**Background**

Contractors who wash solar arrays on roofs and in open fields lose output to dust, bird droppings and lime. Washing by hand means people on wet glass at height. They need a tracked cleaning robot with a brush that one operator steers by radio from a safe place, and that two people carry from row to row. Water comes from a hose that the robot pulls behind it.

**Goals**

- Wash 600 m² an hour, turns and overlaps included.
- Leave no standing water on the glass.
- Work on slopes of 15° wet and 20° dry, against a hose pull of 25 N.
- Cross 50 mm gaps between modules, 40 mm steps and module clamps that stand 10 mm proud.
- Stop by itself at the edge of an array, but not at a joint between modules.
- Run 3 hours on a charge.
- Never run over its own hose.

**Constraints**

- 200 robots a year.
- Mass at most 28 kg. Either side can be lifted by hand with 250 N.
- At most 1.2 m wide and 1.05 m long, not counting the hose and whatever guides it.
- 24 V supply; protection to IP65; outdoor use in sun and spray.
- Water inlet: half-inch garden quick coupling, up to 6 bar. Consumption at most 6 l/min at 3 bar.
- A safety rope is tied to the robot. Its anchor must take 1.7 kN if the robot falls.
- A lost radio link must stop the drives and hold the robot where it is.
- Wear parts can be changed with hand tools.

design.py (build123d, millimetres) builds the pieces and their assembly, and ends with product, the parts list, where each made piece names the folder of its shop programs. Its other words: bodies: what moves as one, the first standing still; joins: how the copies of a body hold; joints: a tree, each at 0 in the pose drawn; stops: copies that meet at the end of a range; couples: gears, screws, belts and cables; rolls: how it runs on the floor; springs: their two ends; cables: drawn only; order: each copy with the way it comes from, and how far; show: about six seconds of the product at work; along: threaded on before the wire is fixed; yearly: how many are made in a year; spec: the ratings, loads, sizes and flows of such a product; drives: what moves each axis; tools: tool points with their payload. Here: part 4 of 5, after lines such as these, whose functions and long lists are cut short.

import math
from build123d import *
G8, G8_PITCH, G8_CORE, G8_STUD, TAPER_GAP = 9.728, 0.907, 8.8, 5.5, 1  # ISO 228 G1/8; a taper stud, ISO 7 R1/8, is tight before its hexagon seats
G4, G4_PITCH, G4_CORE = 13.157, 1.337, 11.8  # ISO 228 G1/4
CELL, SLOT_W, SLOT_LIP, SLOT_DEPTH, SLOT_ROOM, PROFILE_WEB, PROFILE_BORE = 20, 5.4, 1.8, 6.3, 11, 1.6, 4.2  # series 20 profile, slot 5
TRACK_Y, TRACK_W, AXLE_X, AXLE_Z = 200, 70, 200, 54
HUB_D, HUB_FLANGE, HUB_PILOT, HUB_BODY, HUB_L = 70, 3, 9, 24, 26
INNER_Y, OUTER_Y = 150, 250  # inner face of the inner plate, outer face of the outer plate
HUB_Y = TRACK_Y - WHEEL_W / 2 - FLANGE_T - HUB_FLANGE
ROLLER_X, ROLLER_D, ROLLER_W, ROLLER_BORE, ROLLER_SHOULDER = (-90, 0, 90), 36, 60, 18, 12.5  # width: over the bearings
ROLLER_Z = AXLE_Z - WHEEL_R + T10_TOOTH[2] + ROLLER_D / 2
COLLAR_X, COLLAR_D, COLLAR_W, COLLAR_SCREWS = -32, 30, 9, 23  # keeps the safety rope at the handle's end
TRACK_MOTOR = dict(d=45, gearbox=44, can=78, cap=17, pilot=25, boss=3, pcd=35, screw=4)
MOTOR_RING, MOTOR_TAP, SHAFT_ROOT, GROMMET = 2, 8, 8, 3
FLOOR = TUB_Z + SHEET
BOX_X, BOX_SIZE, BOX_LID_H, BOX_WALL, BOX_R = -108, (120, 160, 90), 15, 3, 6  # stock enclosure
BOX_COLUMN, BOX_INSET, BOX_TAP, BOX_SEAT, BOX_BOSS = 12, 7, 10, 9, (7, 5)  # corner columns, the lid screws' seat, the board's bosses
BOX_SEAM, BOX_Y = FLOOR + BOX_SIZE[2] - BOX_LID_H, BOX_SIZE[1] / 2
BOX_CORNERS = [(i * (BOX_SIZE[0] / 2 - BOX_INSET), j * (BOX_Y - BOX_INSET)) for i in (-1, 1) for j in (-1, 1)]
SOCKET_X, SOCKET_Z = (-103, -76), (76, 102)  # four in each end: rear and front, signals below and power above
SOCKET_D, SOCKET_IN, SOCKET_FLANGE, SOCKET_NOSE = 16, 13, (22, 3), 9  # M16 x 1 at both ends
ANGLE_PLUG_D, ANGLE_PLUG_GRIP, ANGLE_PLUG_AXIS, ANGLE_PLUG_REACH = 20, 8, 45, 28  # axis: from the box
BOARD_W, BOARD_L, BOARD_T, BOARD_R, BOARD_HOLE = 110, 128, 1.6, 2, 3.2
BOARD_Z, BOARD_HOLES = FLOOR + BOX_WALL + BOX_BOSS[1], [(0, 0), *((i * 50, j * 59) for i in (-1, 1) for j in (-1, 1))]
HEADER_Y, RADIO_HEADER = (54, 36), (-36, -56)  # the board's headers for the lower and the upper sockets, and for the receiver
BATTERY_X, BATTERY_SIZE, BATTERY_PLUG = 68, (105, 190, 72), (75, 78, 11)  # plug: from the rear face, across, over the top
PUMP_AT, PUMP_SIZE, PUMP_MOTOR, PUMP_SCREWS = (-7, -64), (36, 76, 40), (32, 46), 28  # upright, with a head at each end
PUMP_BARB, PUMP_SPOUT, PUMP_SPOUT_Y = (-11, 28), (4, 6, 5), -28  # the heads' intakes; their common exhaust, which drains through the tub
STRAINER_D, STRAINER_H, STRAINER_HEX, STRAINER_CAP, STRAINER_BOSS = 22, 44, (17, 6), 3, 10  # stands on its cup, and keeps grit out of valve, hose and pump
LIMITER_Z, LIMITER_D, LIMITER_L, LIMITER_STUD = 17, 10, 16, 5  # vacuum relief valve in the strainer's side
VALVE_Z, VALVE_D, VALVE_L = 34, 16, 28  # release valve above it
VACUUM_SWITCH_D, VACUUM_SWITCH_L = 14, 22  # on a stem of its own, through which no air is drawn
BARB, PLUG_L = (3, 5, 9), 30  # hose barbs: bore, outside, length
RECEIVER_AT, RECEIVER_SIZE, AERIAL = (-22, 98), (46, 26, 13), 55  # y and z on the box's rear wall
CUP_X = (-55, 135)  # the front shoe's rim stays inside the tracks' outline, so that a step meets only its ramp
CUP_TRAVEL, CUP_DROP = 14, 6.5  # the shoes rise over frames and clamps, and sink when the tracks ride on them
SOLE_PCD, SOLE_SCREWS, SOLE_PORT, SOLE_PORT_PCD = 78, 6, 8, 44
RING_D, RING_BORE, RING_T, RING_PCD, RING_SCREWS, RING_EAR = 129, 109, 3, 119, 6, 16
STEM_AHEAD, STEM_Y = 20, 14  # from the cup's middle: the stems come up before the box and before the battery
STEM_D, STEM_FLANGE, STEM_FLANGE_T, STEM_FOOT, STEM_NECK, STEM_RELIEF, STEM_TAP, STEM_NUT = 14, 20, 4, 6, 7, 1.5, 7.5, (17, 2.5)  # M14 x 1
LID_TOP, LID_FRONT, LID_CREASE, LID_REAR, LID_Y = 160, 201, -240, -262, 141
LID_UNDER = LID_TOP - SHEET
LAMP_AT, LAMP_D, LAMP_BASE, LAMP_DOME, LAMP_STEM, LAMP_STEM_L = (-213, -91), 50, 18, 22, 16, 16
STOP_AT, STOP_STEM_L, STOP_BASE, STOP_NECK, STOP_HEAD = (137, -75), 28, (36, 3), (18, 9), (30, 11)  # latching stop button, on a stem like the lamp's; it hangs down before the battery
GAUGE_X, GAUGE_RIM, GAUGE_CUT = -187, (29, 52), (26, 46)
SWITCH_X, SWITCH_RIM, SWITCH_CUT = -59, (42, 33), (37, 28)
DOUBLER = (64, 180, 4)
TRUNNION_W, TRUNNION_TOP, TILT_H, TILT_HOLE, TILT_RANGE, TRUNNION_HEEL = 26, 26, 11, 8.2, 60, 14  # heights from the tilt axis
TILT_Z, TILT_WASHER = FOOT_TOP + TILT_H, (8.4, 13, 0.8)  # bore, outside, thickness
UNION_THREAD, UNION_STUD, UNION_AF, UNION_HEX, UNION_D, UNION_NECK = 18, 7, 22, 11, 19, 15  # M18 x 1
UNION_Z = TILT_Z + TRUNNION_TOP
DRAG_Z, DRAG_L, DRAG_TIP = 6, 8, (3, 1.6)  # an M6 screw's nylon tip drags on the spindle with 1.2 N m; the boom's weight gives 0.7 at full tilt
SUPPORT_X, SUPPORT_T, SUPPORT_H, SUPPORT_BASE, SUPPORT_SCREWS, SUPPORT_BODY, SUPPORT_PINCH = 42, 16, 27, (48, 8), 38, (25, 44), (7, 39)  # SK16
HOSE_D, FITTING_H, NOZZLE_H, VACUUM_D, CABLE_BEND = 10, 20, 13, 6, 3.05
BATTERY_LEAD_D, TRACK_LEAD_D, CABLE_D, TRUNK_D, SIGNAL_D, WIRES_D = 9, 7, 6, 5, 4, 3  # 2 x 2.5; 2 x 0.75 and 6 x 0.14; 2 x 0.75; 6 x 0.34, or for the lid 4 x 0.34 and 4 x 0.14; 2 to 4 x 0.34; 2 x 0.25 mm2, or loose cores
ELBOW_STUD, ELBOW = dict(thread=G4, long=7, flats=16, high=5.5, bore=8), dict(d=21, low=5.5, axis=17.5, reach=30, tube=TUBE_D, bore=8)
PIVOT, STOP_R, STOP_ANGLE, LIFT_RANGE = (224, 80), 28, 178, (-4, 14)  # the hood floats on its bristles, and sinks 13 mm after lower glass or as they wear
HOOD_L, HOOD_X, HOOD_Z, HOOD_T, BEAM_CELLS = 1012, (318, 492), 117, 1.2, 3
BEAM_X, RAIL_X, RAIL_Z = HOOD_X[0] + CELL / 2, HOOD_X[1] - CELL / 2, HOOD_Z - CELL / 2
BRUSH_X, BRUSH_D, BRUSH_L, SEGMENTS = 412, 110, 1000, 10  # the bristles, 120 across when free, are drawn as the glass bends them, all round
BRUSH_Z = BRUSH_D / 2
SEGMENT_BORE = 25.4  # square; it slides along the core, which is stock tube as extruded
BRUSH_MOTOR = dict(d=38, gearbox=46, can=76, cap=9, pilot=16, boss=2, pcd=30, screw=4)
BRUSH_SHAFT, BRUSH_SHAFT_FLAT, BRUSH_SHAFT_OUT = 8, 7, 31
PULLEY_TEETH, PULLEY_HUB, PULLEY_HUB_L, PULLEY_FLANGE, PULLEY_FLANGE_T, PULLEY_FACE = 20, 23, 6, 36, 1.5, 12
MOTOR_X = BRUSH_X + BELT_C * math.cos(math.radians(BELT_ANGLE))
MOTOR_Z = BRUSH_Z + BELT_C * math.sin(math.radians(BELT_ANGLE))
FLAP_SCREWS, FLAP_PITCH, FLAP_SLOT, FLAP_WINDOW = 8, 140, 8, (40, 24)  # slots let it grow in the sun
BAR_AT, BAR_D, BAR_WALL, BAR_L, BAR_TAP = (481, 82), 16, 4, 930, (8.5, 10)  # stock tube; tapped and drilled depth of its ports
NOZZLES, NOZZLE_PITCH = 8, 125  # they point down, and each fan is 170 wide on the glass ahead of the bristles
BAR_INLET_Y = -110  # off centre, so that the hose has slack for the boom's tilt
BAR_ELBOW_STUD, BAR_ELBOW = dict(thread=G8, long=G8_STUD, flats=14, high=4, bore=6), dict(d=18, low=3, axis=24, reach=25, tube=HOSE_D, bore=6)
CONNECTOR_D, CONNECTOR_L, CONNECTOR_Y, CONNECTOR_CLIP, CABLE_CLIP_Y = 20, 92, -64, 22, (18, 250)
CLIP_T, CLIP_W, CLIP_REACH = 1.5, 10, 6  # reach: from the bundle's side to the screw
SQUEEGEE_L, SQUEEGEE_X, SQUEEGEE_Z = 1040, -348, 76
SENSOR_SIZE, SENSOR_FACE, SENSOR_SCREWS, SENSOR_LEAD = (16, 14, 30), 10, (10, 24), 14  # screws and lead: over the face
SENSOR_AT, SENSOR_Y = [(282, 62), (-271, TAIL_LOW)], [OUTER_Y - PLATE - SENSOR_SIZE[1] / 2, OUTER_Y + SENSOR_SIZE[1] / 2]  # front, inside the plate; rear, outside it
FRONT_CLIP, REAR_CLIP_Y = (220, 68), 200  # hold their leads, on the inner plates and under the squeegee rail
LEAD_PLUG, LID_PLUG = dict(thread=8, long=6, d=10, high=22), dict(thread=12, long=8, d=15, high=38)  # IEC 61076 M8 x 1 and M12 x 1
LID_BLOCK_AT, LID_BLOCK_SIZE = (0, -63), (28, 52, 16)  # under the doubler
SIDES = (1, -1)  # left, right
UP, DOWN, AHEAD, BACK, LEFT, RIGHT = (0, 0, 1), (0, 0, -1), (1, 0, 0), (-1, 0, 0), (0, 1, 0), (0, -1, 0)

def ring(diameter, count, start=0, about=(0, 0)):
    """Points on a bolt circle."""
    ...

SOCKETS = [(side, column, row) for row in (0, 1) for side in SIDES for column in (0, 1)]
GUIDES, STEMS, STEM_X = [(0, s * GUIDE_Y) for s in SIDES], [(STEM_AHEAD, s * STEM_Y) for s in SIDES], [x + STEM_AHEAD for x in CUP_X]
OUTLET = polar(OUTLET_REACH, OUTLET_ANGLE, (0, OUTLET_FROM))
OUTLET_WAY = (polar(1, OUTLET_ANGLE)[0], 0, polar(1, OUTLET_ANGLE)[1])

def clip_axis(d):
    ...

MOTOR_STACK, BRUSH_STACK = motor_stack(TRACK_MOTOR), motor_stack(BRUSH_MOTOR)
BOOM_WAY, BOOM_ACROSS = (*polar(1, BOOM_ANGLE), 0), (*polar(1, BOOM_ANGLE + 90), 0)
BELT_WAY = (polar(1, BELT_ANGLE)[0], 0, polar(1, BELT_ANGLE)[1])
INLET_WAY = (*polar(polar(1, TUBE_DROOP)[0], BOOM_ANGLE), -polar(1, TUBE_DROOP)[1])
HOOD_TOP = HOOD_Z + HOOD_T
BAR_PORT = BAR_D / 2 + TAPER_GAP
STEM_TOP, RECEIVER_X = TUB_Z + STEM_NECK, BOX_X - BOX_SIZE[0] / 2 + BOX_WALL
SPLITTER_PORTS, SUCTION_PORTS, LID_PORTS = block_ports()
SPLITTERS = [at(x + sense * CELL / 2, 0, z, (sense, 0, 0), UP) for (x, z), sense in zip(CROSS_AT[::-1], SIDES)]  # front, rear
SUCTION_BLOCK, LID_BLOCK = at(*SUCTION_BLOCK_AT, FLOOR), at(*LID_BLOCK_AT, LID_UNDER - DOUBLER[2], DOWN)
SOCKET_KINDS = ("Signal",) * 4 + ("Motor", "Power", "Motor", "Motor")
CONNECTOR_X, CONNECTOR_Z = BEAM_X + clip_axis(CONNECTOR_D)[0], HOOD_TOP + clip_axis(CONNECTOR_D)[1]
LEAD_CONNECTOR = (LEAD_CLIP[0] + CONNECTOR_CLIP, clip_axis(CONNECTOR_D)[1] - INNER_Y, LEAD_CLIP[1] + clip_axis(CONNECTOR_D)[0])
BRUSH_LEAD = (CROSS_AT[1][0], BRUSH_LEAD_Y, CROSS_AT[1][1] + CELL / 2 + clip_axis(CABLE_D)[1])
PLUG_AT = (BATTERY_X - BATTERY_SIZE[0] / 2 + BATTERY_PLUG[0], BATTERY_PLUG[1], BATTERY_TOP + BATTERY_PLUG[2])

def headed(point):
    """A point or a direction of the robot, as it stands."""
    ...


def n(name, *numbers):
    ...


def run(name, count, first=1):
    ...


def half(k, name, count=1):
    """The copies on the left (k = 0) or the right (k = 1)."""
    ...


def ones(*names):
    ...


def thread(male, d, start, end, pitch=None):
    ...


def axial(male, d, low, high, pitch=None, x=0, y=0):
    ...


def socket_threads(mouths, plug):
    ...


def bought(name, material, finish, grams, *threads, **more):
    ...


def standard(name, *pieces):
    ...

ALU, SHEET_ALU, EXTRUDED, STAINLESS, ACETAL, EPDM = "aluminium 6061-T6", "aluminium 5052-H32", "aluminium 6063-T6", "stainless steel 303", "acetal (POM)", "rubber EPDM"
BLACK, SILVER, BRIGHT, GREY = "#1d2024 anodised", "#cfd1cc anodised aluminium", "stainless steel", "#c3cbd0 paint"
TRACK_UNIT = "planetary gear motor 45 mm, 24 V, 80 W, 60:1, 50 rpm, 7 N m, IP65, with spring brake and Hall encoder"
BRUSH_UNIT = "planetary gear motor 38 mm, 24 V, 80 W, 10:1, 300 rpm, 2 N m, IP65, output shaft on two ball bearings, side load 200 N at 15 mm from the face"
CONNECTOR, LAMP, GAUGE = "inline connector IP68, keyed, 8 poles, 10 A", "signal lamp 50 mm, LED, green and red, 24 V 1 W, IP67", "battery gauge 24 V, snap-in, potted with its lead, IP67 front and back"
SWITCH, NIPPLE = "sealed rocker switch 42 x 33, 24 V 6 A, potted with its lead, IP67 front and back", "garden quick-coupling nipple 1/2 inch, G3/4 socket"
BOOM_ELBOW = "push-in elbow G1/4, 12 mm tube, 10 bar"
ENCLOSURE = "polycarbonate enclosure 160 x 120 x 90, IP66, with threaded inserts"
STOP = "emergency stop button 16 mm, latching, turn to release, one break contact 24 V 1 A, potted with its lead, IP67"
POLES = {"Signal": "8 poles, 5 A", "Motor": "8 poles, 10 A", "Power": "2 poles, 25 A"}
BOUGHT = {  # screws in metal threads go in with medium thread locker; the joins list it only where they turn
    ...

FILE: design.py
    **standard("ISO7380 M4x6", "Hood screw"), **standard("ISO7380 M4x16", "Skid screw"),
    **standard("ISO7380 M4x8", "Flange screw", "Guide stop screw", "Box foot screw", "Pump screw", "Housing screw", "Flap screw", "Lead clip screw", "Sensor clip screw", "Distributor screw", "Guard screw"),
    **standard("ISO7380 M4x10", "Stub screw", "Guide screw", "Splitter screw", "Clip screw", "Blade screw"), **standard("ISO7380 M4x12", "Track motor screw", "Hub screw"),
    **standard("ISO4017 M4x12", "Brush motor screw"), **standard("ISO7089 M4", "Brush motor washer"),  # a spanner reaches them under the pulley, to tension the belt
    **standard("ISO7380 M5x6", "Strap screw"), **standard("ISO7380 M5x8", "Cheek screw"), **standard("ISO7380 M5x10", "Pillar screw"), **standard("ISO7380 M5x16", "Cross member screw", "End plate screw"),
    **standard("ISO4026 M4x8", "Pulley screw", "Bar screw"), **standard("ISO7040 M8", "Idler nut", "Roller nut"), **standard("ISO7089 M8", "Idler washer", "Roller washer"),
    **standard("DIN6799 8", "Spindle clip"), **standard("CLINCH M5", "Cheek clinch nut", "Tub clinch nut"), **standard("CLINCH M4", "Distributor clinch nut"),
    "Cup nut": bought("panel nut M14 x 1, stainless", "stainless steel 304", BRIGHT, 2, axial(False, STEM_D, 0, STEM_NUT[1], 1)),
    **standard("BEARING 6001", "Wheel bearing inner ring", "Wheel bearing outer ring", "Brush bearing inner ring", "Brush bearing outer ring"),
    **standard("BEARING 6900", "Roller bearing inner ring", "Roller bearing outer ring"), "Spindle seal": {"bought": "ORING 9x1.5", "material": EPDM, "finish": "black rubber"},
    **{name: bought(f"T-slot nut for profile, slot 5, M{d}, stainless", "stainless steel 304", BRIGHT, 2.2, axial(False, d, 0.8 - SLOT_LIP, -3.7 - SLOT_LIP))
       for name, d in (("Member slot nut", 4), ("Sensor slot nut", 4), ("Hood slot nut", 4), ("Blade slot nut", 4), ("Beam slot nut", 5), ("Rail slot nut", 5))},
    "Shaft washer": bought("end washer 5.3 x 18 x 1.5, stainless", "stainless steel 304", BRIGHT, 2.8), **dict.fromkeys(("Flap washer", "Guide washer", "Guard washer"), bought("large washer ISO 7093 M4, stainless", "stainless steel 304", BRIGHT, 0.8)),
    "Tilt washer": bought("serrated spring lock washer M8, 8.4 x 13 x 0.8, stainless", "stainless spring steel 301", BRIGHT, 0.5),
    "Swivel screw": bought("set screw M6 x 8 with nylon tip, stainless", "stainless steel 304", BRIGHT, 1, axial(True, 6, DRAG_TIP[1], DRAG_L)),
    "Roller circlip": bought("shaft circlip DIN 471 10 x 1, stainless", "stainless spring steel 301", BRIGHT, 0.3, flexible=True),
    "Guide bush": bought("dry-running polymer snap-in bush, bore 7.5, for 2 mm sheet", "PA6", "dark grey plastic", 0.3),
    "Key": bought("parallel key DIN 6885 A 4 x 4 x 18, stainless", "stainless steel 304", BRIGHT, 2.2), "Stub pin": bought("spring pin ISO 8752 5 x 24, stainless", "stainless spring steel 301", BRIGHT, 2.4),
    "Pivot bush": bought("dry-running polymer flange bush 10 x 12 x 7", "filled pa6 with solid lubricant", "dark grey plastic", 0.5),
    "Arm bracket": bought("corner bracket 38 x 38 x 40 for series 20 profile", "aluminium A380", "#55575a paint", 42), "Rail bracket": bought("corner bracket 58 x 58 x 20 for series 20 profile", "aluminium A380", "aluminium", 33),
    "Rope collar": bought("two-piece shaft collar 16 mm", "aluminium 6061", "#55575a anodised", 6, axial(False, 3, 0.3, 9.6, y=-COLLAR_SCREWS / 2)),
    "Track gearbox": bought(TRACK_UNIT, "steel", "black paint", 440, *[axial(False, 4, 0, -MOTOR_TAP, x=x, y=y) for x, y in ring(TRACK_MOTOR["pcd"], 4, 45)]),
    "Track motor": bought(TRACK_UNIT, "steel", "black paint", 520), "Track motor flange": bought(TRACK_UNIT, "aluminium", "aluminium", 8), "Track brake and encoder": bought(TRACK_UNIT, "steel", "black paint", 120),
    "Track motor shaft": bought(TRACK_UNIT, "stainless steel 420", BRIGHT, 42, axial(False, 5, HUB_Y - INNER_Y + HUB_L - 1, HUB_Y - INNER_Y + HUB_L - 14)),
    "Brush gearbox": bought(BRUSH_UNIT, "steel", "#34373a paint", 260, *[axial(False, 4, 0, -MOTOR_TAP, x=x, y=y) for x, y in ring(BRUSH_MOTOR["pcd"], 4, 45)]),
    "Brush motor": bought(BRUSH_UNIT, "steel", "#34373a paint", 360), "Brush motor flange": bought(BRUSH_UNIT, "aluminium", "aluminium", 6), "Brush motor cap": bought(BRUSH_UNIT, "aluminium", "#55575a paint", 18),
    "Brush motor shaft": bought(BRUSH_UNIT, "stainless steel 420", BRIGHT, 14),
    "Track": bought("timing belt T10, 70 wide, endless, 1100 long, 110 teeth, with 5 mm rubber tread", "rubber", "#4b4a48 rubber", 740, flexible=True),
    "Brush belt": bought("timing belt T5, 10 wide, endless, 350 long, 70 teeth", "rubber", "black rubber", 8, flexible=True),
    "Pulley": bought("timing pulley T5, 20 teeth, 10 mm belt, bore 8", "aluminium 6061", "aluminium", 34, thread(False, 4, (BRUSH_SHAFT / 2, 0, PULLEY_HUB_L / 2), (PULLEY_HUB / 2, 0, PULLEY_HUB_L / 2))),
    "Brush segment": bought(f"roller brush segment 120 x 99, nylon bristles 0.4 mm in a glass-filled PP hub, square bore {SEGMENT_BORE}", "PP-GF30", "#e9edf0 plastic", 125),
    "Control box": bought(f"base of {ENCLOSURE}, drilled for the sockets", "PC", "#66706f plastic", 250, *[axial(False, 3, BOX_WALL + BOX_BOSS[1], BOX_WALL, x=x, y=y) for x, y in BOARD_HOLES],
                          *[axial(False, 4, z, z + sense * BOX_TAP, x=x, y=y) for x, y in BOX_CORNERS for z, sense in ((0, 1), (BOX_SEAM - FLOOR, -1))]),
    "Box lid": bought(f"lid with foamed-in gasket of {ENCLOSURE}", "PC", "#66706f plastic", 95),
    **{f"{kind} socket": bought(f"circular panel socket M16, keyed, {poles}, IP67, with leads and board plug", "PA6", "black plastic", 10, axial(True, SOCKET_D, 0, -SOCKET_IN, 1),
                                axial(True, SOCKET_D, SOCKET_FLANGE[1], SOCKET_FLANGE[1] + SOCKET_NOSE, 1)) for kind, poles in POLES.items()},
    **{f"{kind} plug": bought(f"circular angle plug M16, keyed, {poles}, IP67", "PA6", "black plastic", 18, axial(False, SOCKET_D, -ANGLE_PLUG_GRIP, 0, 1)) for kind, poles in POLES.items()},
    "Socket nut": bought("locknut M16 x 1, nylon", "PA6", "black plastic", 1, axial(False, SOCKET_D, 0, 4, 1)),
    "Edge sensor": bought("miniature ultrasonic distance sensor, 20 to 250 mm, 10 to 30 V 0.5 W, NPN pulse-width output, potted with its lead, IP67", "PBT", "black plastic", 12),
    "Sensor splitter": bought("passive T distributor, two M8 sockets, with moulded-on trunk, IP67", "PA6", "black plastic", 9, *socket_threads(SPLITTER_PORTS[0], LEAD_PLUG)),
    "Suction distributor": bought("passive distributor, five M8 sockets, with moulded-on trunk, IP67", "PA6", "black plastic", 30, *socket_threads(SUCTION_PORTS[0], LEAD_PLUG)),
    "Lid distributor": bought("passive distributor, four M8 sockets, M12 trunk socket, IP67", "PA6", "black plastic", 30, *socket_threads(LID_PORTS[0], LEAD_PLUG), *socket_threads(LID_PORTS[1:], LID_PLUG)),
    "Lead plug": bought("moulded circular plug M8, keyed, 4 poles, 3 A, IP67", "PA6", "black plastic", 4, axial(True, LEAD_PLUG["thread"], 0, -LEAD_PLUG["long"], 1)),
    "Lid plug": bought("moulded circular plug M12, keyed, 12 poles, 1.5 A, IP67", "PA6", "black plastic", 12, axial(True, LID_PLUG["thread"], 0, -LID_PLUG["long"], 1)),  # each of the switch's cores has two poles
    "Battery": bought("lithium-ion battery pack 24 V 18 Ah, 42 cells 18650 of 3 Ah, IP65, with protection board, thermistor and charging socket", "ABS", "#2b2f33 plastic", 2600,
                      thread(True, 16, *[(BATTERY_PLUG[0] - BATTERY_SIZE[0] / 2 - x, BATTERY_PLUG[1], BATTERY_SIZE[2] + BATTERY_PLUG[2]) for x in (0, 7)], 1)),
    "Battery plug": bought("circular plug M16, keyed, 2 poles, 25 A, IP67", "PA6", "black plastic", 16, axial(False, 16, 0, 7, 1)),
    "Vacuum pump": bought("twin-head diaphragm vacuum pump for air and water, two separate intakes, 24 V 16 W, 2 x 12 l/min, potted with its lead, IP65", "PA6", "black plastic", 380,
                          *[axial(False, 4, 0, MOTOR_TAP, y=i * PUMP_SCREWS / 2) for i in SIDES]),
    "Release valve": bought("solenoid vent valve 2/2, M5, normally closed, 24 V 1.5 W, potted with its lead, IP65", "PA6", "black plastic", 25, axial(True, 5, 0, -LIMITER_STUD)),
    "Strainer": bought("screw-in vacuum strainer G1/8, 100 micron, with 6 mm barb and two M5 ports on the clean side", "PA6", "black plastic", 18, axial(True, G8, 0, -G8_STUD, G8_PITCH),
                       *[thread(False, 5, *[(0, STRAINER_D / 2 - y, z) for y in (0, LIMITER_STUD + 1)]) for z in (LIMITER_Z, VALVE_Z)]),
    "Vacuum limiter": bought("vacuum relief valve M5, adjustable, set to 8 kPa", "brass", "nickel", 9, axial(True, 5, 0, -LIMITER_STUD)),
    "Vacuum switch": bought("vacuum switch G1/8, closes at 5 kPa, 24 V, potted with its lead, IP67", "PA6", "black plastic", 12, axial(True, G8, 0, -G8_STUD, G8_PITCH)),
    "Receiver": bought("radio receiver 2.4 GHz, 5 V 0.2 W, with serial output and a failsafe run contact", "ABS", "black plastic", 22),
    "Lamp base": bought(LAMP, "aluminium", "aluminium", 45, axial(True, LAMP_STEM, 0, -LAMP_STEM_L, 1)), "Lamp dome": bought(LAMP, "PC", "#55f5c0 plastic", 10),
    "Stop base": bought(STOP, "PA6", "#f2c81e plastic", 18, axial(True, LAMP_STEM, 0, -STOP_STEM_L, 1)), "Stop head": bought(STOP, "PA6", "#d3221c plastic", 8),
    **dict.fromkeys(("Lamp nut", "Stop nut"), bought("panel nut M16 x 1, nickel-plated", "brass", "nickel", 4, axial(False, LAMP_STEM, 0, 4, 1))),
    "Charge gauge": bought(GAUGE, "ABS", "chrome", 16), "Gauge face": bought(GAUGE, "PC", "#d9dde0 plastic", 2), "Main switch": bought(SWITCH, "PA6", "#2b2f30 plastic", 20), "Rocker": bought(SWITCH, "PA6", "#a9b1b2 plastic", 4),
    "Connector half": bought(CONNECTOR, "PA6", "#2b2e33 plastic", 16), "Connector ring": bought(CONNECTOR, "stainless steel 304", BRIGHT, 2),
    "Connector clip": bought("P-clip 20 mm, nylon, M4", "PA6", "black plastic", 1.5), "Cable clip": bought("P-clip 6 mm, nylon, M4", "PA6", "black plastic", 0.7),
    "Sensor clip": bought("P-clip 4 mm, nylon, M4", "PA6", "black plastic", 0.6),
    "Boom elbow stud": bought(BOOM_ELBOW, "brass", "nickel", 12, axial(True, G4, 0, -ELBOW_STUD["long"], G4_PITCH)), "Boom elbow": bought(BOOM_ELBOW, "PBT", "#26292d plastic", 14),
    "Hose fitting": bought("push-in fitting G1/8, 10 mm tube, straight, 10 bar", "brass", "nickel", 17, axial(True, G8, 0, -G8_STUD, G8_PITCH)),
    "Bar elbow": bought("long push-in swivel elbow R1/8, 10 mm tube, 10 bar", "brass", "nickel", 28, axial(True, G8, 0, -G8_STUD, G8_PITCH)),
    "Nozzle": bought("flat-jet nozzle R1/8, 110 degrees, 0.6 l/min at 3 bar", "stainless steel 303", BRIGHT, 8, axial(True, G8, 0, -G8_STUD, G8_PITCH)),
    "Bar plug": bought("screw plug DIN 908 G1/8, stainless, with seal", "stainless steel 304", BRIGHT, 7, axial(True, G8, 0, -8, G8_PITCH)),
    "Head nut": bought("panel nut M18 x 1, stainless", "stainless steel 304", BRIGHT, 5, axial(False, UNION_THREAD, 0, 4, 1)),
    "Boom support": bought("shaft support SK16", "aluminium 6061", "aluminium", 40, thread(False, 4, (0, -0.75, SUPPORT_PINCH[1]), (0, -SUPPORT_BODY[0] / 2, SUPPORT_PINCH[1]))),
    "Boom tube": bought("polyurethane tube 12 x 8", "TPU", "white plastic", 50, flexible=True),
    "Inlet fitting": bought("push-in fitting G3/4, 12 mm tube, straight, 10 bar", "brass", "brass", 45, axial(True, 26.4, 6, 14, 1.814)),
    "Inlet ring": bought(NIPPLE, "ABS", "#ecdc3c plastic", 2, axial(False, 26.4, 6, 11, 1.814)), "Inlet nipple": bought(NIPPLE, "ABS", "#23875a plastic", 11, axial(False, 26.4, 11, 14, 1.814)),
}

HAND, CUPS = ("left", "right"), ("cup", "front cup")
BODIES = {
    "frame": ones("Tub"),
    **{f"{hand} drive wheel": [*(f"{name}-{k + 1}" for name in ("Track motor shaft", "Key", "Drive hub", "Shaft washer", "Shaft screw")), *half(k, "Hub screw", 3), *n("Wheel", 2 * k + 1), *run("Wheel flange", 2, 4 * k + 1),
                               *run("Flange screw", 3, 9 * k + 1), *n("Wheel bearing outer ring", 3 * k + 1)] for k, hand in enumerate(HAND)},
    **{f"{hand} idler": [*n("Wheel", 2 * k + 2), *run("Wheel flange", 2, 4 * k + 3), *run("Flange screw", 6, 9 * k + 4), *run("Wheel bearing outer ring", 2, 3 * k + 2)] for k, hand in enumerate(HAND)},
    **{f"roller {k + 1}": [*half(k, "Road roller"), *half(k, "Roller bearing outer ring", 2)] for k in range(6)},
    **{cup: [copy for name, count in (("Cup shoe", 1), ("Cup lip", 1), ("Cup sole", 1), ("Cup ring", 1), ("Sole screw", SOLE_SCREWS), ("Ring screw", RING_SCREWS),
                                      ("Cup guide", 2), ("Guide screw", 2), ("Guide washer", 2), ("Guide stop screw", 2)) for copy in half(k, name, count)] for k, cup in enumerate(CUPS)},
    "post": ones("Trunnion", "Hose fitting", "Union body", "Swivel screw"),
    "boom": [*ones("Spindle", "Spindle clip", "Head plate", "Head nut", "Boom elbow stud", "Boom elbow", "Boom support", "Pinch screw", "Boom", "Boom tube", "Inlet fitting", "Inlet ring", "Inlet nipple"),
             *run("Spindle seal", 2), *run("Support screw", 2)],
    "hood": [*ones("Hood beam", "Hood rail", "Hood sheet", "Drive end plate", "Idle end plate", "Brush gearbox", "Brush motor", "Brush motor cap", "Brush belt", "Belt cover", "Flap", "Spray bar", "Connector ring", "Connector clip", "Bar elbow"),
             *(copy for name, count in (("Brush arm", 2), ("Pivot bush", 2), ("Arm bracket", 2), ("Arm screw", 4), ("Beam slot nut", 4), ("Beam screw", 4), ("Hood slot nut", 27), ("Hood screw", 10), ("End plate screw", 8),
                                        ("Bearing housing", 2), ("Housing screw", 6), ("Brush bearing outer ring", 2), ("Brush motor flange", 2), ("Brush motor washer", 4), ("Brush motor screw", 4), ("Cover screw", 2), ("Flap washer", FLAP_SCREWS),
                                        ("Flap screw", FLAP_SCREWS), ("Skid", 2), ("Skid screw", 2), ("Bar screw", 2), ("Nozzle", NOZZLES), ("Bar plug", 2), ("Connector half", 2), ("Cable clip", 2), ("Clip screw", 3),
                                        ("Splash guard", 2), ("Guard washer", 4), ("Guard screw", 4)) for copy in run(name, count))],
    "roller brush": [*ones("Brush core", "Drive stub", "Idle stub", "Pulley", "Pulley screw", "Stub pin"), *run("Brush segment", SEGMENTS), *run("Brush cushion", 2), *run("Brush bearing inner ring", 2)],
    "brush motor shaft": ["Brush motor shaft-1", "Pulley-2", "Pulley screw-2"],
}

JOINS = [
    *([f"Wheel bearing outer ring-{3 * k + j + 1}", f"Wheel-{2 * k + 1 + (j > 0)}", "press"] for k in range(2) for j in range(3)),
    *([f"Wheel bearing inner ring-{3 * k + j}", f"Idler axle-{k + 1}", "press"] for k in range(2) for j in (2, 3)),
    *([f"Roller bearing outer ring-{k + 1}", f"Road roller-{k // 2 + 1}", "press"] for k in range(12)),
    *([f"Brush bearing outer ring-{k}", f"Bearing housing-{k}", "press"] for k in (1, 2)), ["Brush bearing inner ring-1", "Drive stub-1", "press"], ["Brush bearing inner ring-2", "Idle stub-1", "press"],
    # clinch nuts are keyed in by the sheet that flows into their undercut, and are drawn at their holes' size
    *([f"Cheek clinch nut-{k + 1}", f"Battery cheek-{k // 4 + 1}", "press"] for k in range(8)),
    *([f"{name} clinch nut-{k}", "Tub-1", "press"] for name in ("Tub", "Distributor") for k in (1, 2)), *([f"Pivot bush-{k}", f"Brush arm-{k}", "press"] for k in (1, 2)),
    *([f"Roller circlip-{k}", f"Roller axle-{k}", "snap"] for k in range(1, 7)), *([f"Guide bush-{k}", "Tub-1", "snap"] for k in range(1, 5)),
    ["Stub pin-1", "Drive stub-1", "press"], ["Stub pin-1", "Brush core-1", "press"],  # the spring pin, 5.4 across when free, is drawn closed
    ["Drive stub-1", "Brush core-1", "glue"],  # two-part epoxy, on all four flats
    *([f"Suction cup-{k}", f"Cup disc-{k}", "glue"] for k in (1, 2)), ["Receiver-1", "Control box-1", "glue"], ["Battery pad-1", "Tub-1", "glue"], ["Doubler-1", "Lid-1", "glue"],
    *([f"Shaft washer-{k}", f"Drive hub-{k}", "glue"] for k in (1, 2)),  # so that it stays in the wheel
    ["Charge gauge-1", "Lid-1", "snap"], ["Main switch-1", "Lid-1", "snap"], ["Boom support-1", "Boom-1", "clamp"], ["Rope collar-1", "Handle-2", "clamp"],
    ["Connector clip-1", "Connector half-1", "clamp"], ["Connector clip-2", "Connector half-4", "clamp"],
    ["Boom tube-1", "Boom elbow-1", "press"], ["Boom tube-1", "Inlet fitting-1", "press"],  # the push-in fittings hold it by a toothed collet
    # anaerobic sealant locks these threads and keeps the water in; each nozzle is turned until its slot lies along the bar
    ["Union body-1", "Trunnion-1", "glue"], ["Bar elbow-1", "Spray bar-1", "glue"], *([nozzle, "Spray bar-1", "glue"] for nozzle in run("Nozzle", NOZZLES)),
    *([f"Cup stem-{k + 1}", f"Cup disc-{k // 2 + 1}", "glue"] for k in range(4)), *([f"{('Strainer', 'Vacuum switch')[k % 2]}-{k // 2 + 1}", f"Cup stem-{k + 1}", "glue"] for k in range(4)),
    # thread locker
    ["Head nut-1", "Spindle-1", "glue"], *([f"Pivot screw-{k + 1}", f"Outer plate-{k // 2 + 1}", "glue"] for k in range(4)),
    *([f"Shaft screw-{k}", f"Track motor shaft-{k}", "glue"] for k in (1, 2)), *([f"Pulley screw-{k}", f"Pulley-{k}", "glue"] for k in (1, 2)),
    *([f"Hub screw-{k + 1}", f"Wheel-{k // 3 * 2 + 1}", "glue"] for k in range(6)), *([f"Flange screw-{k + 1}", f"Wheel-{k // 9 * 2 + 1 + (k % 9 > 2)}", "glue"] for k in range(18)),
]


def hinge(name, on, moves, point, axis=LEFT, **more):
    return {"name": name, "type": "hinge", "on": on, "moves": moves, "at": headed(point), "axis": headed(axis), **more}

JOINTS = [
    *(hinge(f"{hand} track", "frame", f"{hand} drive wheel", (-AXLE_X, s * TRACK_Y, AXLE_Z)) for s, hand in zip(SIDES, HAND)),
    *(hinge(f"{hand} idler", "frame", f"{hand} idler", (AXLE_X, s * TRACK_Y, AXLE_Z)) for s, hand in zip(SIDES, HAND)),
    *(hinge(f"roller {k + 1}", "frame", f"roller {k + 1}", (ROLLER_X[k % 3], SIDES[k // 3] * TRACK_Y, ROLLER_Z)) for k in range(6)),
    hinge("brush lift", "frame", "hood", (PIVOT[0], 0, PIVOT[1]), RIGHT, range=list(LIFT_RANGE), holds_by="load"),
    hinge("brush", "hood", "roller brush", (BRUSH_X, 0, BRUSH_Z)),  # it turns as the wheels do, and so climbs a step
    hinge("brush motor", "hood", "brush motor shaft", (MOTOR_X, HOOD_L / 2, MOTOR_Z)),
    hinge("boom tilt", "frame", "post", (0, 0, TILT_Z), RIGHT, range=[0, TILT_RANGE], holds_by=["Post lug-1", "Trunnion-1"]),
    hinge("boom swivel", "post", "boom", (0, 0, UNION_Z), UP, holds_by=["Swivel screw-1", "Spindle-1"]),
    *({"name": cup, "type": "slide", "on": "frame", "moves": cup, "at": headed((x, 0, FLOOR)), "axis": list(UP), "range": [-CUP_DROP, CUP_TRAVEL]} for cup, x in zip(CUPS, CUP_X)),
]


def put(copies, way=None, travel=40, **more):
    return {"put": [copies] if isinstance(copies, str) else copies, **({"from": headed(way), "travel": travel} if way else {}), **more}


def group(name, *steps):
    return {"group": name, "steps": list(steps)}


def bearing(name, number):
    return [f"{name} bearing inner ring-{number}", f"{name} bearing outer ring-{number}"]


def against(way):
    return [-v for v in way]


def track_unit(k):
    """Builds one side onto the tub, from the inner plate outward."""
    hand, out, inward, one = HAND[k], (0, SIDES[k], 0), (0, -SIDES[k], 0), lambda name: f"{name}-{k + 1}"
    motor = [*map(one, ("Track gearbox", "Track motor", "Track brake and encoder", "Track motor shaft")), *half(k, "Track motor flange", 2)]
    rollers, ends, middle = range(3 * k + 1, 3 * k + 4), (3 * k + 1, 3 * k + 3), 3 * k + 2
    return [
        *(group(f"roller {r}", put(f"Road roller-{r}"), put(bearing("Roller", 2 * r - 1), inward), put(bearing("Roller", 2 * r), out), put(f"Roller axle-{r}", inward, 100), put(f"Roller circlip-{r}", out)) for r in rollers),
        group(f"{hand} inner side", put(one("Inner plate")), put(motor, inward, 60), put(half(k, "Track motor screw", 4), out), put(one("Key"), AHEAD, 10),
              *(put(f"@roller {r}", out) for r in rollers), put(half(k, "Roller washer", 3), inward), put(half(k, "Roller nut", 3), inward)),
        put(f"@{hand} inner side", out, 200), put(n("Tie bar", *ends), out, 100), put(n("Tie washer", *ends), inward), put(n("Inner tie screw", *ends), inward),
        *([] if k else [put("@rear member", inward, 320), put("@front member", inward, 320)]), put(half(k, "Cross member screw", 2), out, 100),
        group(f"{hand} hub", put(one("Drive hub")), put(one("Shaft washer"), out)),
        group(f"{hand} drive wheel", put(f"Wheel-{2 * k + 1}"), put(bearing("Wheel", 3 * k + 1), out), put(f"Wheel flange-{4 * k + 1}", inward), put(f"@{hand} hub", inward), put(half(k, "Hub screw", 3), inward)),
        put(f"@{hand} drive wheel", out, 100), put(one("Shaft screw"), out, 80),  # through the bearing's bore
        group(f"{hand} idler", put(f"Wheel-{2 * k + 2}"), put(bearing("Wheel", 3 * k + 3), inward), put(one("Idler axle"), out, 130), put(bearing("Wheel", 3 * k + 2), out),
              put(f"Wheel flange-{4 * k + 3}", inward), put(run("Flange screw", 3, 9 * k + 4), inward), put(f"Idler spacer-{2 * k + 1}", inward), put(f"Idler spacer-{2 * k + 2}", out)),
        # the endless track slides on from the side while the wheels have no outer flanges; with the idler 5 mm back, it is slack enough to pass the rollers' flanges
        put(f"@{hand} idler", out, 130), put(one("Track"), in_place="wound"),
        put(n("Wheel flange", 4 * k + 2, 4 * k + 4), out), put([*run("Flange screw", 3, 9 * k + 1), *run("Flange screw", 3, 9 * k + 7)], out),
        group(f"{hand} outer side", put(one("Outer plate")), put(one("Stub axle"), inward), put(half(k, "Stub screw", 3), out), put(f"Tie bar-{middle}", inward), put(f"Tie washer-{middle + 6}", out), put(f"Outer tie screw-{middle}", out),
              put(one("Handle"), out), put(half(k, "Handle screw", 2), inward),
              put(one("Edge sensor"), inward), put(half(k, "Sensor screw", 2), inward), put(f"Edge sensor-{k + 3}", out), put(half(k + 2, "Sensor screw", 2), out),
              *([put("Rope collar-1", UP), put("Rope collar-2", DOWN), put("Collar screw-1", UP), put("Collar screw-2", DOWN)] if k else [])),
        put(f"@{hand} outer side", out, 100), put(n("Tie washer", *(end + 6 for end in ends)), out), put(n("Outer tie screw", *ends), out),
        put(f"Tie washer-{middle}", inward), put(f"Inner tie screw-{middle}", inward), put(half(k, "Jack screw", 2), AHEAD, 70),
        put(f"Idler washer-{2 * k + 1}", inward), put(f"Idler nut-{2 * k + 1}", inward), put(f"Idler washer-{2 * k + 2}", out), put(f"Idler nut-{2 * k + 2}", out),
    ]


def cup_unit(k):
    """Builds a cup on the bench, hangs it under the tub, and fits what stands on its stems."""
    cup, one, two = CUPS[k], lambda name: f"{name}-{k + 1}", lambda name: half(k, name, 2)
    return [
        group(f"{cup} ring", put(one("Cup ring")), put(two("Cup guide"), UP), put(two("Guide screw"), DOWN)),
        group(f"{cup} shoe", put(one("Cup shoe")), put(one("Cup lip"), DOWN), put(one("Cup sole"), DOWN), put(half(k, "Sole screw", SOLE_SCREWS), DOWN)),
        group(cup, put(one("Cup disc")), put(two("Cup stem"), UP), put(two("Cup nut"), DOWN), put(one("Suction cup"), DOWN), put(f"@{cup} ring", UP), put(f"@{cup} shoe", DOWN),
              put(half(k, "Ring screw", RING_SCREWS), UP), put(two("Cup spring"), UP)),
        put(f"@{cup}", DOWN, 60), put(half(k + 2, "Cup nut", 2), UP), put(two("Guide washer"), UP), put(two("Guide stop screw"), UP),
        put(one("Vacuum switch"), UP), put(one("Strainer"), UP), put(one("Vacuum limiter"), LEFT, 15), put(one("Release valve"), LEFT, 15),
    ]


def plugged(first, block, ports):
    """The lead plugs of one distributor."""
    return [put(f"Lead plug-{first + k}", Plane(block * socket).z_dir, 15) for k, socket in enumerate(ports[0])]


def coupled(part, k):
    """The socket or the plug at the box's k-th place."""
    return f"{SOCKET_KINDS[k]} {part}-{SOCKET_KINDS[:k + 1].count(SOCKET_KINDS[k])}"


def box_socket(k):
    out = (0, SOCKETS[k][0], 0)
    return put(coupled("socket", k), out), put(f"Socket nut-{k + 1}", against(out), 20)


def box_plug(k):
    return put(coupled("plug", k), path=[headed((0, SOCKETS[k][0] * (ANGLE_PLUG_GRIP + 2), 0)), [0, 0, 80]])


def hood_end(k, plate, *more):
    out = (0, SIDES[k], 0)
    return [group(f"{HAND[k]} housing", put(f"Bearing housing-{k + 1}"), put(bearing("Brush", k + 1), against(out))),
            group(f"{HAND[k]} hood end", put(plate), put(f"@{HAND[k]} housing", out), put(half(k, "Housing screw", 3), out), *more), put(f"@{HAND[k]} hood end", out, 150)]


ORDER = [
    put("Tub-1"), put([*run("Tub clinch nut", 2), *run("Distributor clinch nut", 2)], DOWN, 10), put(run("Guide bush", 4), UP, 20),
    group("front member", put("Cross member-2"), put(run("Member slot nut", 2), RIGHT, 2 * INNER_Y)), group("rear member", put("Cross member-1"), put("Member slot nut-3", RIGHT, 2 * INNER_Y)), *track_unit(0), *track_unit(1),
    *(step for k, way in enumerate((AHEAD, BACK)) for step in (put(f"Sensor splitter-{k + 1}", way), put(f"Splitter screw-{k + 1}", way), *plugged(2 * k + 1, SPLITTERS[k], SPLITTER_PORTS))),
    *(put(f"{name}-{k + 1}", (0, -s, 0), 20) for k, s in enumerate(SIDES) for name in ("Sensor clip", "Sensor clip screw")),
    group("control box", put("Control box-1"), put("Control board-1", UP, 80), put(run("Board screw", len(BOARD_HOLES)), UP, 80), *(step for k in range(len(SOCKETS)) for step in box_socket(k)), put("Receiver-1", AHEAD, 10)),
    put("@control box", UP, 80), put(run("Box foot screw", 4), DOWN), put("Box lid-1", UP), put(run("Box screw", 4), UP),
    put(ones("Vacuum pump", "Suction distributor"), UP, 100), put(run("Pump screw", 2), DOWN), put(run("Distributor screw", 2), UP), *cup_unit(0), *cup_unit(1),
    *plugged(5, SUCTION_BLOCK, SUCTION_PORTS), *map(box_plug, range(len(SOCKETS))),
    group("lead connector", put(["Connector ring-2", *n("Connector half", 3, 4)]), put("Connector clip-2", BACK)), put("@lead connector", UP), put("Lead clip screw-1", LEFT), put("Cable clip-3", UP), put("Lead clip screw-2", UP),
    *(step for k in range(2) for step in (group(f"{HAND[k]} cheek", put(f"Battery cheek-{k + 1}"), put(n("Cheek clinch nut", 4 * k + 1, 4 * k + 3), UP, 10), put(n("Cheek clinch nut", 4 * k + 2, 4 * k + 4), DOWN, 10)), put(f"@{HAND[k]} cheek", UP, 100))),
    put(run("Cheek screw", 4), DOWN), put(run("Lid pillar", 2), UP, 120), put(run("Pillar screw", 2), DOWN),
    put("Battery pad-1", UP, 120), put("Battery-1", UP, 120), put("Battery strap-1", UP, 120), put(run("Strap screw", 2), UP, 120), put("Battery plug-1", BACK, 20),
    group("spindle", put("Spindle-1"), put(run("Spindle seal", 2), DOWN)),
    group("union", put("Union body-1"), put("@spindle", UP, 50), put("Spindle clip-1", BACK, 20), put("Swivel screw-1", LEFT, 20)),
    group("post", put("Trunnion-1"), put("@union", UP), put("Hose fitting-1", OUTLET_WAY), put("Post lug-1", LEFT), put("Tapped lug-1", RIGHT), put("Tilt washer-1", LEFT), put("Tilt screw-1", LEFT, 60)),
    group("lid", put("Lid-1"), put("Doubler-1", DOWN), put("Post foot-1", UP), put("@post", UP), put(run("Post screw", 4), UP, 90),
          put(ones("Lamp base", "Lamp dome"), UP), put("Lamp nut-1", DOWN), put(ones("Stop base", "Stop head"), UP), put("Stop nut-1", DOWN), put(ones("Charge gauge", "Gauge face"), UP), put(ones("Main switch", "Rocker"), UP),
          put("Lid distributor-1", DOWN), put(run("Distributor screw", 2, 3), DOWN), *plugged(10, LID_BLOCK, LID_PORTS), put("Lid plug-1", AHEAD, 15),
          put("Head plate-1", UP), put("Head nut-1", UP), put(ones("Boom elbow stud", "Boom elbow"), UP), put("Boom support-1", UP, 60), put(run("Support screw", 2), UP, 60),
          put("Boom-1", BOOM_WAY), put("Pinch screw-1", BOOM_ACROSS), put("Boom tube-1", in_place="threaded"), put("Inlet fitting-1", INLET_WAY), put(ones("Inlet ring", "Inlet nipple"), INLET_WAY)),
    put("@lid", UP, 60), put(run("Lid screw", 6), UP),
    group("roller brush", put("Brush core-1"), put("Drive stub-1", LEFT, 60), put("Stub pin-1", BELT_WAY), put("Brush cushion-1", RIGHT, BRUSH_L),
          *(put(f"Brush segment-{k}", RIGHT, BRUSH_L) for k in range(SEGMENTS, 0, -1)), put("Brush cushion-2", RIGHT), put("Idle stub-1", RIGHT, 60)),
    group("spray bar", put("Spray bar-1"), put("Skid-1", LEFT, BAR_L / 2), put("Skid-2", RIGHT, BAR_L / 2), put(run("Nozzle", NOZZLES), DOWN), put("Bar plug-1", LEFT), put("Bar plug-2", RIGHT),
          put("Bar elbow-1", AHEAD), put(run("Bar screw", 2), AHEAD)),
    group("hood rail", put("Hood rail-1"), put([*run("Hood slot nut", 4, 7), *run("Hood slot nut", 10, 14)], LEFT, HOOD_L + CELL), put("@spray bar", DOWN), put(run("Skid screw", 2), BACK)),
    group("hood connector", put(["Connector ring-1", *n("Connector half", 1, 2)]), put("Connector clip-1", LEFT)),
    *(group(f"{HAND[k]} arm", put(f"Brush arm-{k + 1}"), put(f"Pivot bush-{k + 1}", (0, -SIDES[k], 0)), put(f"Arm bracket-{k + 1}", (0, SIDES[k], 0), 50), put(half(k, "Arm screw", 2), (0, SIDES[k], 0), 50)) for k in range(2)),
    group("brush module", put("Hood beam-1"), put([*run("Hood slot nut", 6), *run("Hood slot nut", 3, 11), *run("Hood slot nut", 4, 24), *run("Beam slot nut", 4)], LEFT, HOOD_L + CELL),
          put(run("Splash guard", 2), AHEAD), put(run("Guard washer", 4), AHEAD), put(run("Guard screw", 4), AHEAD),
          *hood_end(1, "Idle end plate-1"), put("@hood rail", UP), put(half(1, "End plate screw", 4), RIGHT), put("Hood sheet-1", UP), put(run("Hood screw", 10), UP), put("@roller brush", LEFT, HOOD_L + 60),
          *hood_end(0, "Drive end plate-1", put([*ones("Brush gearbox", "Brush motor", "Brush motor cap", "Brush motor shaft"), *run("Brush motor flange", 2)], RIGHT, 60), put(run("Brush motor washer", 4), LEFT), put(run("Brush motor screw", 4), LEFT)),
          put(half(0, "End plate screw", 4), LEFT), put(run("Pulley", 2), LEFT), put("Pulley screw-2", BELT_WAY), put("Pulley screw-1", BELT_WAY), put("Brush belt-1", in_place="wound"), put("Belt cover-1", LEFT), put(run("Cover screw", 2), LEFT, 60),  # the belt slides on with its pulleys
          put("Flap-1", AHEAD, 60), put(run("Flap washer", FLAP_SCREWS), AHEAD), put(run("Flap screw", FLAP_SCREWS), AHEAD),
          put("@hood connector", UP), put(run("Cable clip", 2), UP), put(run("Clip screw", 3), UP), put("@left arm", BACK), put("@right arm", BACK), put(run("Beam screw", 4), BACK, 60)),
    put("@brush module", AHEAD, 120), *(put(half(k, name, 2), (0, SIDES[k], 0)) for k in range(2) for name in ("Pivot sleeve", "Pivot screw")),
    group("squeegee", put("Squeegee rail-1"), put([*run("Blade slot nut", 8), *run("Rail slot nut", 4), *run("Sensor slot nut", 2)], LEFT, SQUEEGEE_L + CELL), put(run("Sensor clip", 2, 3), DOWN), put(run("Sensor clip screw", 2, 3), DOWN),
          put("Blade-1", BACK), put(run("Clamp strip", 2), BACK, 90), put(run("Blade screw", 8), BACK, 90), put(run("Rail bracket", 2), AHEAD), put(run("Rail screw", 4), AHEAD, 70)),
    put("@squeegee", BACK, 90), put(half(0, "Tail screw", 2), LEFT, 70), put(half(1, "Tail screw", 2), RIGHT, 70),
]


def through(body, point, way):
    return [body, headed(point), headed(Vector(way).normalized())]


def laid(d, *corners, body="frame"):
    """Straight runs between corners, with bends of just over three diameters."""
    corners = [Vector(p) for p in corners]
    ways = [(b - a).normalized() for a, b in zip(corners, corners[1:])]
    points = [through(body, corners[0], ways[0])]
    for corner, a, b in zip(corners[1:], ways, ways[1:]):
        reach = CABLE_BEND * d * math.tan(math.radians(a.get_angle(b) / 2))
        points += [through(body, corner - a * reach, a), through(body, corner + b * reach, b)]
    return points + [through(body, corners[-1], ways[-1])]


def pigtail(side, column, row):
    """Inside the box, from a header on the board to its socket."""
    x, z, d = SOCKET_X[column], SOCKET_Z[row], (WIRES_D, CABLE_D)[row]
    return cable(d, *laid(d, (x, side * HEADER_Y[row], BOARD_Z + BOARD_T), (x, side * HEADER_Y[row], z), (x, side * (BOX_Y - SOCKET_IN), z)))


def from_plug(d, side, column, row, out, *corners):
    """Out of an angle plug, along the box to a corner at x = out, and on."""
    y, z = side * (BOX_Y + ANGLE_PLUG_AXIS), SOCKET_Z[row]
    return laid(d, (SOCKET_X[column] + (2 * column - 1) * ANGLE_PLUG_REACH, y, z), (out, y, z), *corners)


def tail(block, port, high=LEAD_PLUG["high"]):
    """Where a lead leaves a distributor's plug or gland."""
    return tuple((block * port * Pos(0, 0, high)).position)


def sensor_lead(pair, side):
    """From its splitter, through its clip, and round the track to a front (0) or rear (1) edge sensor."""
    start = max((tail(SPLITTERS[pair], socket) for socket in SPLITTER_PORTS[0]), key=lambda point: side * point[1])
    (x, face), (reach, over) = SENSOR_AT[pair], clip_axis(SIGNAL_D)
    y, z, end, clip_z = SENSOR_Y[pair], face + SENSOR_LEAD, x + SIDES[pair] * (SENSOR_SIZE[0] / 2 + GROMMET), SQUEEGEE_Z - CELL / 2 - over
    front = [(start[0], INNER_Y - over, z), (end + 13, INNER_Y - over, z), (end + 13, y, z)]
    rear = [(start[0], 100, start[2]), (SQUEEGEE_X + reach, 150, clip_z), (SQUEEGEE_X + reach, REAR_CLIP_Y + 12, clip_z), (SQUEEGEE_X + 2, 232, z), (SQUEEGEE_X + 2, y, z)]
    return cable(SIGNAL_D, *laid(SIGNAL_D, start, *[(u, side * v, w) for u, v, w in (front, rear)[pair]], (end, side * y, z)))


def suction_lead(d, socket, high, *corners):
    """Along corners, and down into a plug of the suction distributor."""
    return cable(d, *laid(d, *corners, *down_to(*tail(SUCTION_BLOCK, SUCTION_PORTS[0][socket]), high)))


def lid_lead(socket, out, *corners):
    """Out of a plug of the lid's distributor, straight to a corner at x = out, and on."""
    _, y, z = start = tail(LID_BLOCK, LID_PORTS[0][socket])
    return cable(SIGNAL_D, *laid(SIGNAL_D, start, (out, y, z), *corners))


def cable(d, *points, finish="black rubber"):
    return {"d": d, "finish": finish, "through": list(points)}


def down_to(x, y, z, high):
    return (x, y, high), (x, y, z)


def motor_grommet(side):
    return -AXLE_X, side * (INNER_Y - MOTOR_STACK[3] - TRACK_MOTOR["cap"] / 2), AXLE_Z + TRACK_MOTOR["d"] / 2 + GROMMET


PANEL_Z, LOOP_Z, HOSE_TOP = LID_UNDER - DOUBLER[2] - LID_BLOCK_SIZE[2] / 2, BOX_SEAM + BOX_LID_H + 3, 122
STRAINER_BARBS, INTAKES = [(x, STEM_Y, STEM_TOP + STRAINER_H + BARB[2]) for x in STEM_X], [(PUMP_AT[0] + PUMP_BARB[0], PUMP_AT[1] + s * PUMP_BARB[1], FLOOR + PUMP_SIZE[2] + BARB[2]) for s in SIDES]
SWITCH_TOPS, VALVE_ENDS = [(x, -STEM_Y, STEM_TOP + VACUUM_SWITCH_L) for x in STEM_X], [(x, STEM_Y + STRAINER_D / 2 + VALVE_L, STEM_TOP + VALVE_Z) for x in STEM_X]
FRONT_GLAND, REAR_GLAND = (tail(place, SPLITTER_PORTS[1], GROMMET) for place in SPLITTERS)
SUCTION_GLAND, LID_TAIL = tail(SUCTION_BLOCK, SUCTION_PORTS[1], GROMMET), tail(LID_BLOCK, LID_PORTS[1], LID_PLUG["high"])
LEAD_ENDS = [(LEAD_CONNECTOR[0] + i * CONNECTOR_L / 2, *LEAD_CONNECTOR[1:]) for i in SIDES]
RADIO_LEAD, RADIO_AT = (RECEIVER_X + RECEIVER_SIZE[2] / 2, RECEIVER_AT[0] - RECEIVER_SIZE[0] / 2, RECEIVER_AT[1]), (BOX_X + RADIO_HEADER[0], RADIO_HEADER[1], BOARD_Z + BOARD_T)
CLIP_X, CLIP_Z = BEAM_X + clip_axis(CABLE_D)[0], HOOD_TOP + clip_axis(CABLE_D)[1]
BAR_MOUTH = (BAR_AT[0] + BAR_PORT + BAR_ELBOW["axis"], BAR_INLET_Y + BAR_ELBOW["reach"], BAR_AT[1])
SPOUT = Vector(OUTLET[0], 0, TILT_Z + OUTLET[1]) + Vector(OUTLET_WAY) * FITTING_H

# Rails: BATT, the 24 V 18 Ah pack. VM, from BATT through F1 (20 A) and relay K1 (30 A), for the three motors: 9.4 A rated, 19 A peak.
#   VM_L, VM_R and VM_B, from VM through a 7.5 A fuse each (F5, F6, F7), for one motor's driver, its 10 A plugs and its 0.75 mm2 lead.
#   +24V, from BATT through F2 (3 A) and the main switch, 1.8 A: relay coil, precharge of VM, gauge, and, each through its own resettable fuse, pump and valves,
#   brakes, lamp and edge sensors. +5V, 0.3 A from the step-down converter, for gate drivers, current limits, encoders and receiver; +3V3, 50 mA, for controller and tilt sensor.
# Stop: the remote's stop key, or a lost link, opens the receiver's run contact, and the lid's latching button opens the same loop; that drops K1 and cuts the brakes' return, so the springs close them. Suction stays on.
#   The controller can drop K1 too. It closes K1 only when VM is precharged, and won't release the brakes if VM shows that K1 has stuck.
#   Going ahead it stops when a front sensor sees no glass for 50 mm, and backing when a rear one sees none for as long.
#   The sensors' pulses give the distance: an echo that is too near (mud on the face), or a line that stays high or low (a wet plug, a cut lead), counts as no glass.
#   On a slope it stops when both vacuum switches are open, or when one stays open for longer than a joint takes to cross, 200 mm.
# Upper sockets: left rear, track motor (2.9 A; MOSFET bridge, whose shunt and comparator hold it to 6 A), its brake and Hall encoder (J3); left front, battery (J1);
#   right rear, the right track likewise (J4), by an inline connector; right front, brush motor (3.6 A; J5, chopper, whose comparator holds it to 7 A), by the inline connector on the hood.
# Lower sockets, one cable each: left rear, the rear sensors' splitter (J9); left front, the distributor for pump, release valves and vacuum switches (J6); right front, the front
#   sensors' splitter (J10); right rear, the lid's distributor for main switch, gauge, lamp and stop button (J2), by a plug and a loop that let the lid be laid aside or taken away.
#   Sensor, switch and encoder lines reach the controller through blocking diodes. The receiver lies in the box (J8: 5 V, serial, run). Each cable is drawn as one, whatever its cores
# Water: inlet, boom tube, union, white hose, spray bar. Vacuum, for each cup: stem, strainer with limiter and release valve, hose, pump head; what water comes along drains under the tub.
CABLES = [
    *(pigtail(*place) for place in SOCKETS),
    cable(WIRES_D, *laid(WIRES_D, RADIO_LEAD, (RADIO_LEAD[0], RADIO_AT[1], RADIO_LEAD[2]), *down_to(*RADIO_AT, 80))),
    cable(BATTERY_LEAD_D, *from_plug(BATTERY_LEAD_D, 1, 1, 1, -36, (2, 112, PLUG_AT[2]), (42, *PLUG_AT[1:]), (PLUG_AT[0] - PLUG_L, *PLUG_AT[1:]))),
    cable(TRACK_LEAD_D, *from_plug(TRACK_LEAD_D, 1, 0, 1, -246, (-246, 56, 102), *down_to(*motor_grommet(1), 104))),
    cable(TRACK_LEAD_D, *from_plug(TRACK_LEAD_D, -1, 0, 1, -140.6, (-154.4, *LEAD_CONNECTOR[1:]), LEAD_ENDS[0])),
    cable(TRACK_LEAD_D, *laid(TRACK_LEAD_D, LEAD_ENDS[1], (-287, *LEAD_CONNECTOR[1:]), (-268, -90, 110), (-228, -58, 116), *down_to(*motor_grommet(-1), 104))),
    cable(TRUNK_D, *from_plug(TRUNK_D, 1, 0, 0, -150, (-178, 125, 89), (REAR_GLAND[0], 125, 89), *down_to(*REAR_GLAND, 89))),
    cable(TRUNK_D, *from_plug(TRUNK_D, -1, 1, 0, 132, (168, -108, 104), (FRONT_GLAND[0], -90, 104), *down_to(*FRONT_GLAND, 104))),
    *(sensor_lead(pair, s) for pair in (0, 1) for s in SIDES),
    cable(TRUNK_D, *from_plug(TRUNK_D, -1, 0, 0, -160, *[(x, y, LOOP_Z) for x, y in ((-160, -118), (-160, 55), (-110, 55), (-110, -98), (85, -98))], (85, *LID_TAIL[1:]), LID_TAIL)),
    lid_lead(0, SWITCH_X, (SWITCH_X, -SWITCH_CUT[1] / 2, PANEL_Z)), lid_lead(1, GAUGE_X, (GAUGE_X, -GAUGE_CUT[1] / 2, PANEL_Z)), lid_lead(2, -178, (-178, -77, 120), *down_to(*LAMP_AT, LID_TOP - LAMP_STEM_L, 120)),
    lid_lead(3, STOP_AT[0], (STOP_AT[0], -49, 117), *down_to(*STOP_AT, LID_TOP - STOP_STEM_L, 117)),
    cable(TRUNK_D, *from_plug(TRUNK_D, 1, 1, 0, -32, (SUCTION_GLAND[0], 125, SUCTION_GLAND[2]), SUCTION_GLAND)),
    suction_lead(SIGNAL_D, 0, 124, (PUMP_AT[0], PUMP_AT[1] + PUMP_MOTOR[0] / 2, 124)),
    suction_lead(WIRES_D, 1, 104, *down_to(*SWITCH_TOPS[0], 104)[::-1], (-18, 40, 104)),
    suction_lead(WIRES_D, 2, 104, VALVE_ENDS[0], (STEM_X[0], 80, VALVE_ENDS[0][2]), (STEM_X[0], 80, 104)),
    suction_lead(WIRES_D, 3, 108, *down_to(*SWITCH_TOPS[1], 90)[::-1], (171, 8, 90), (171, 106, 90), (7, 106, 108)),
    suction_lead(WIRES_D, 4, 100, VALVE_ENDS[1], (STEM_X[1], 101, VALVE_ENDS[1][2]), (7, 101, 100)),
    cable(CABLE_D, *from_plug(CABLE_D, -1, 1, 1, 100, (150, *BRUSH_LEAD[1:]), (BRUSH_LEAD[0] + CLIP_W / 2 + 1, *BRUSH_LEAD[1:])), through("frame", (252, -170, 112), (80, -32, 22)),
          through("hood", (316, -171, 130), (50, 18, 8)), through("hood", (CONNECTOR_X, CONNECTOR_Y - CONNECTOR_L / 2, CONNECTOR_Z), LEFT)),
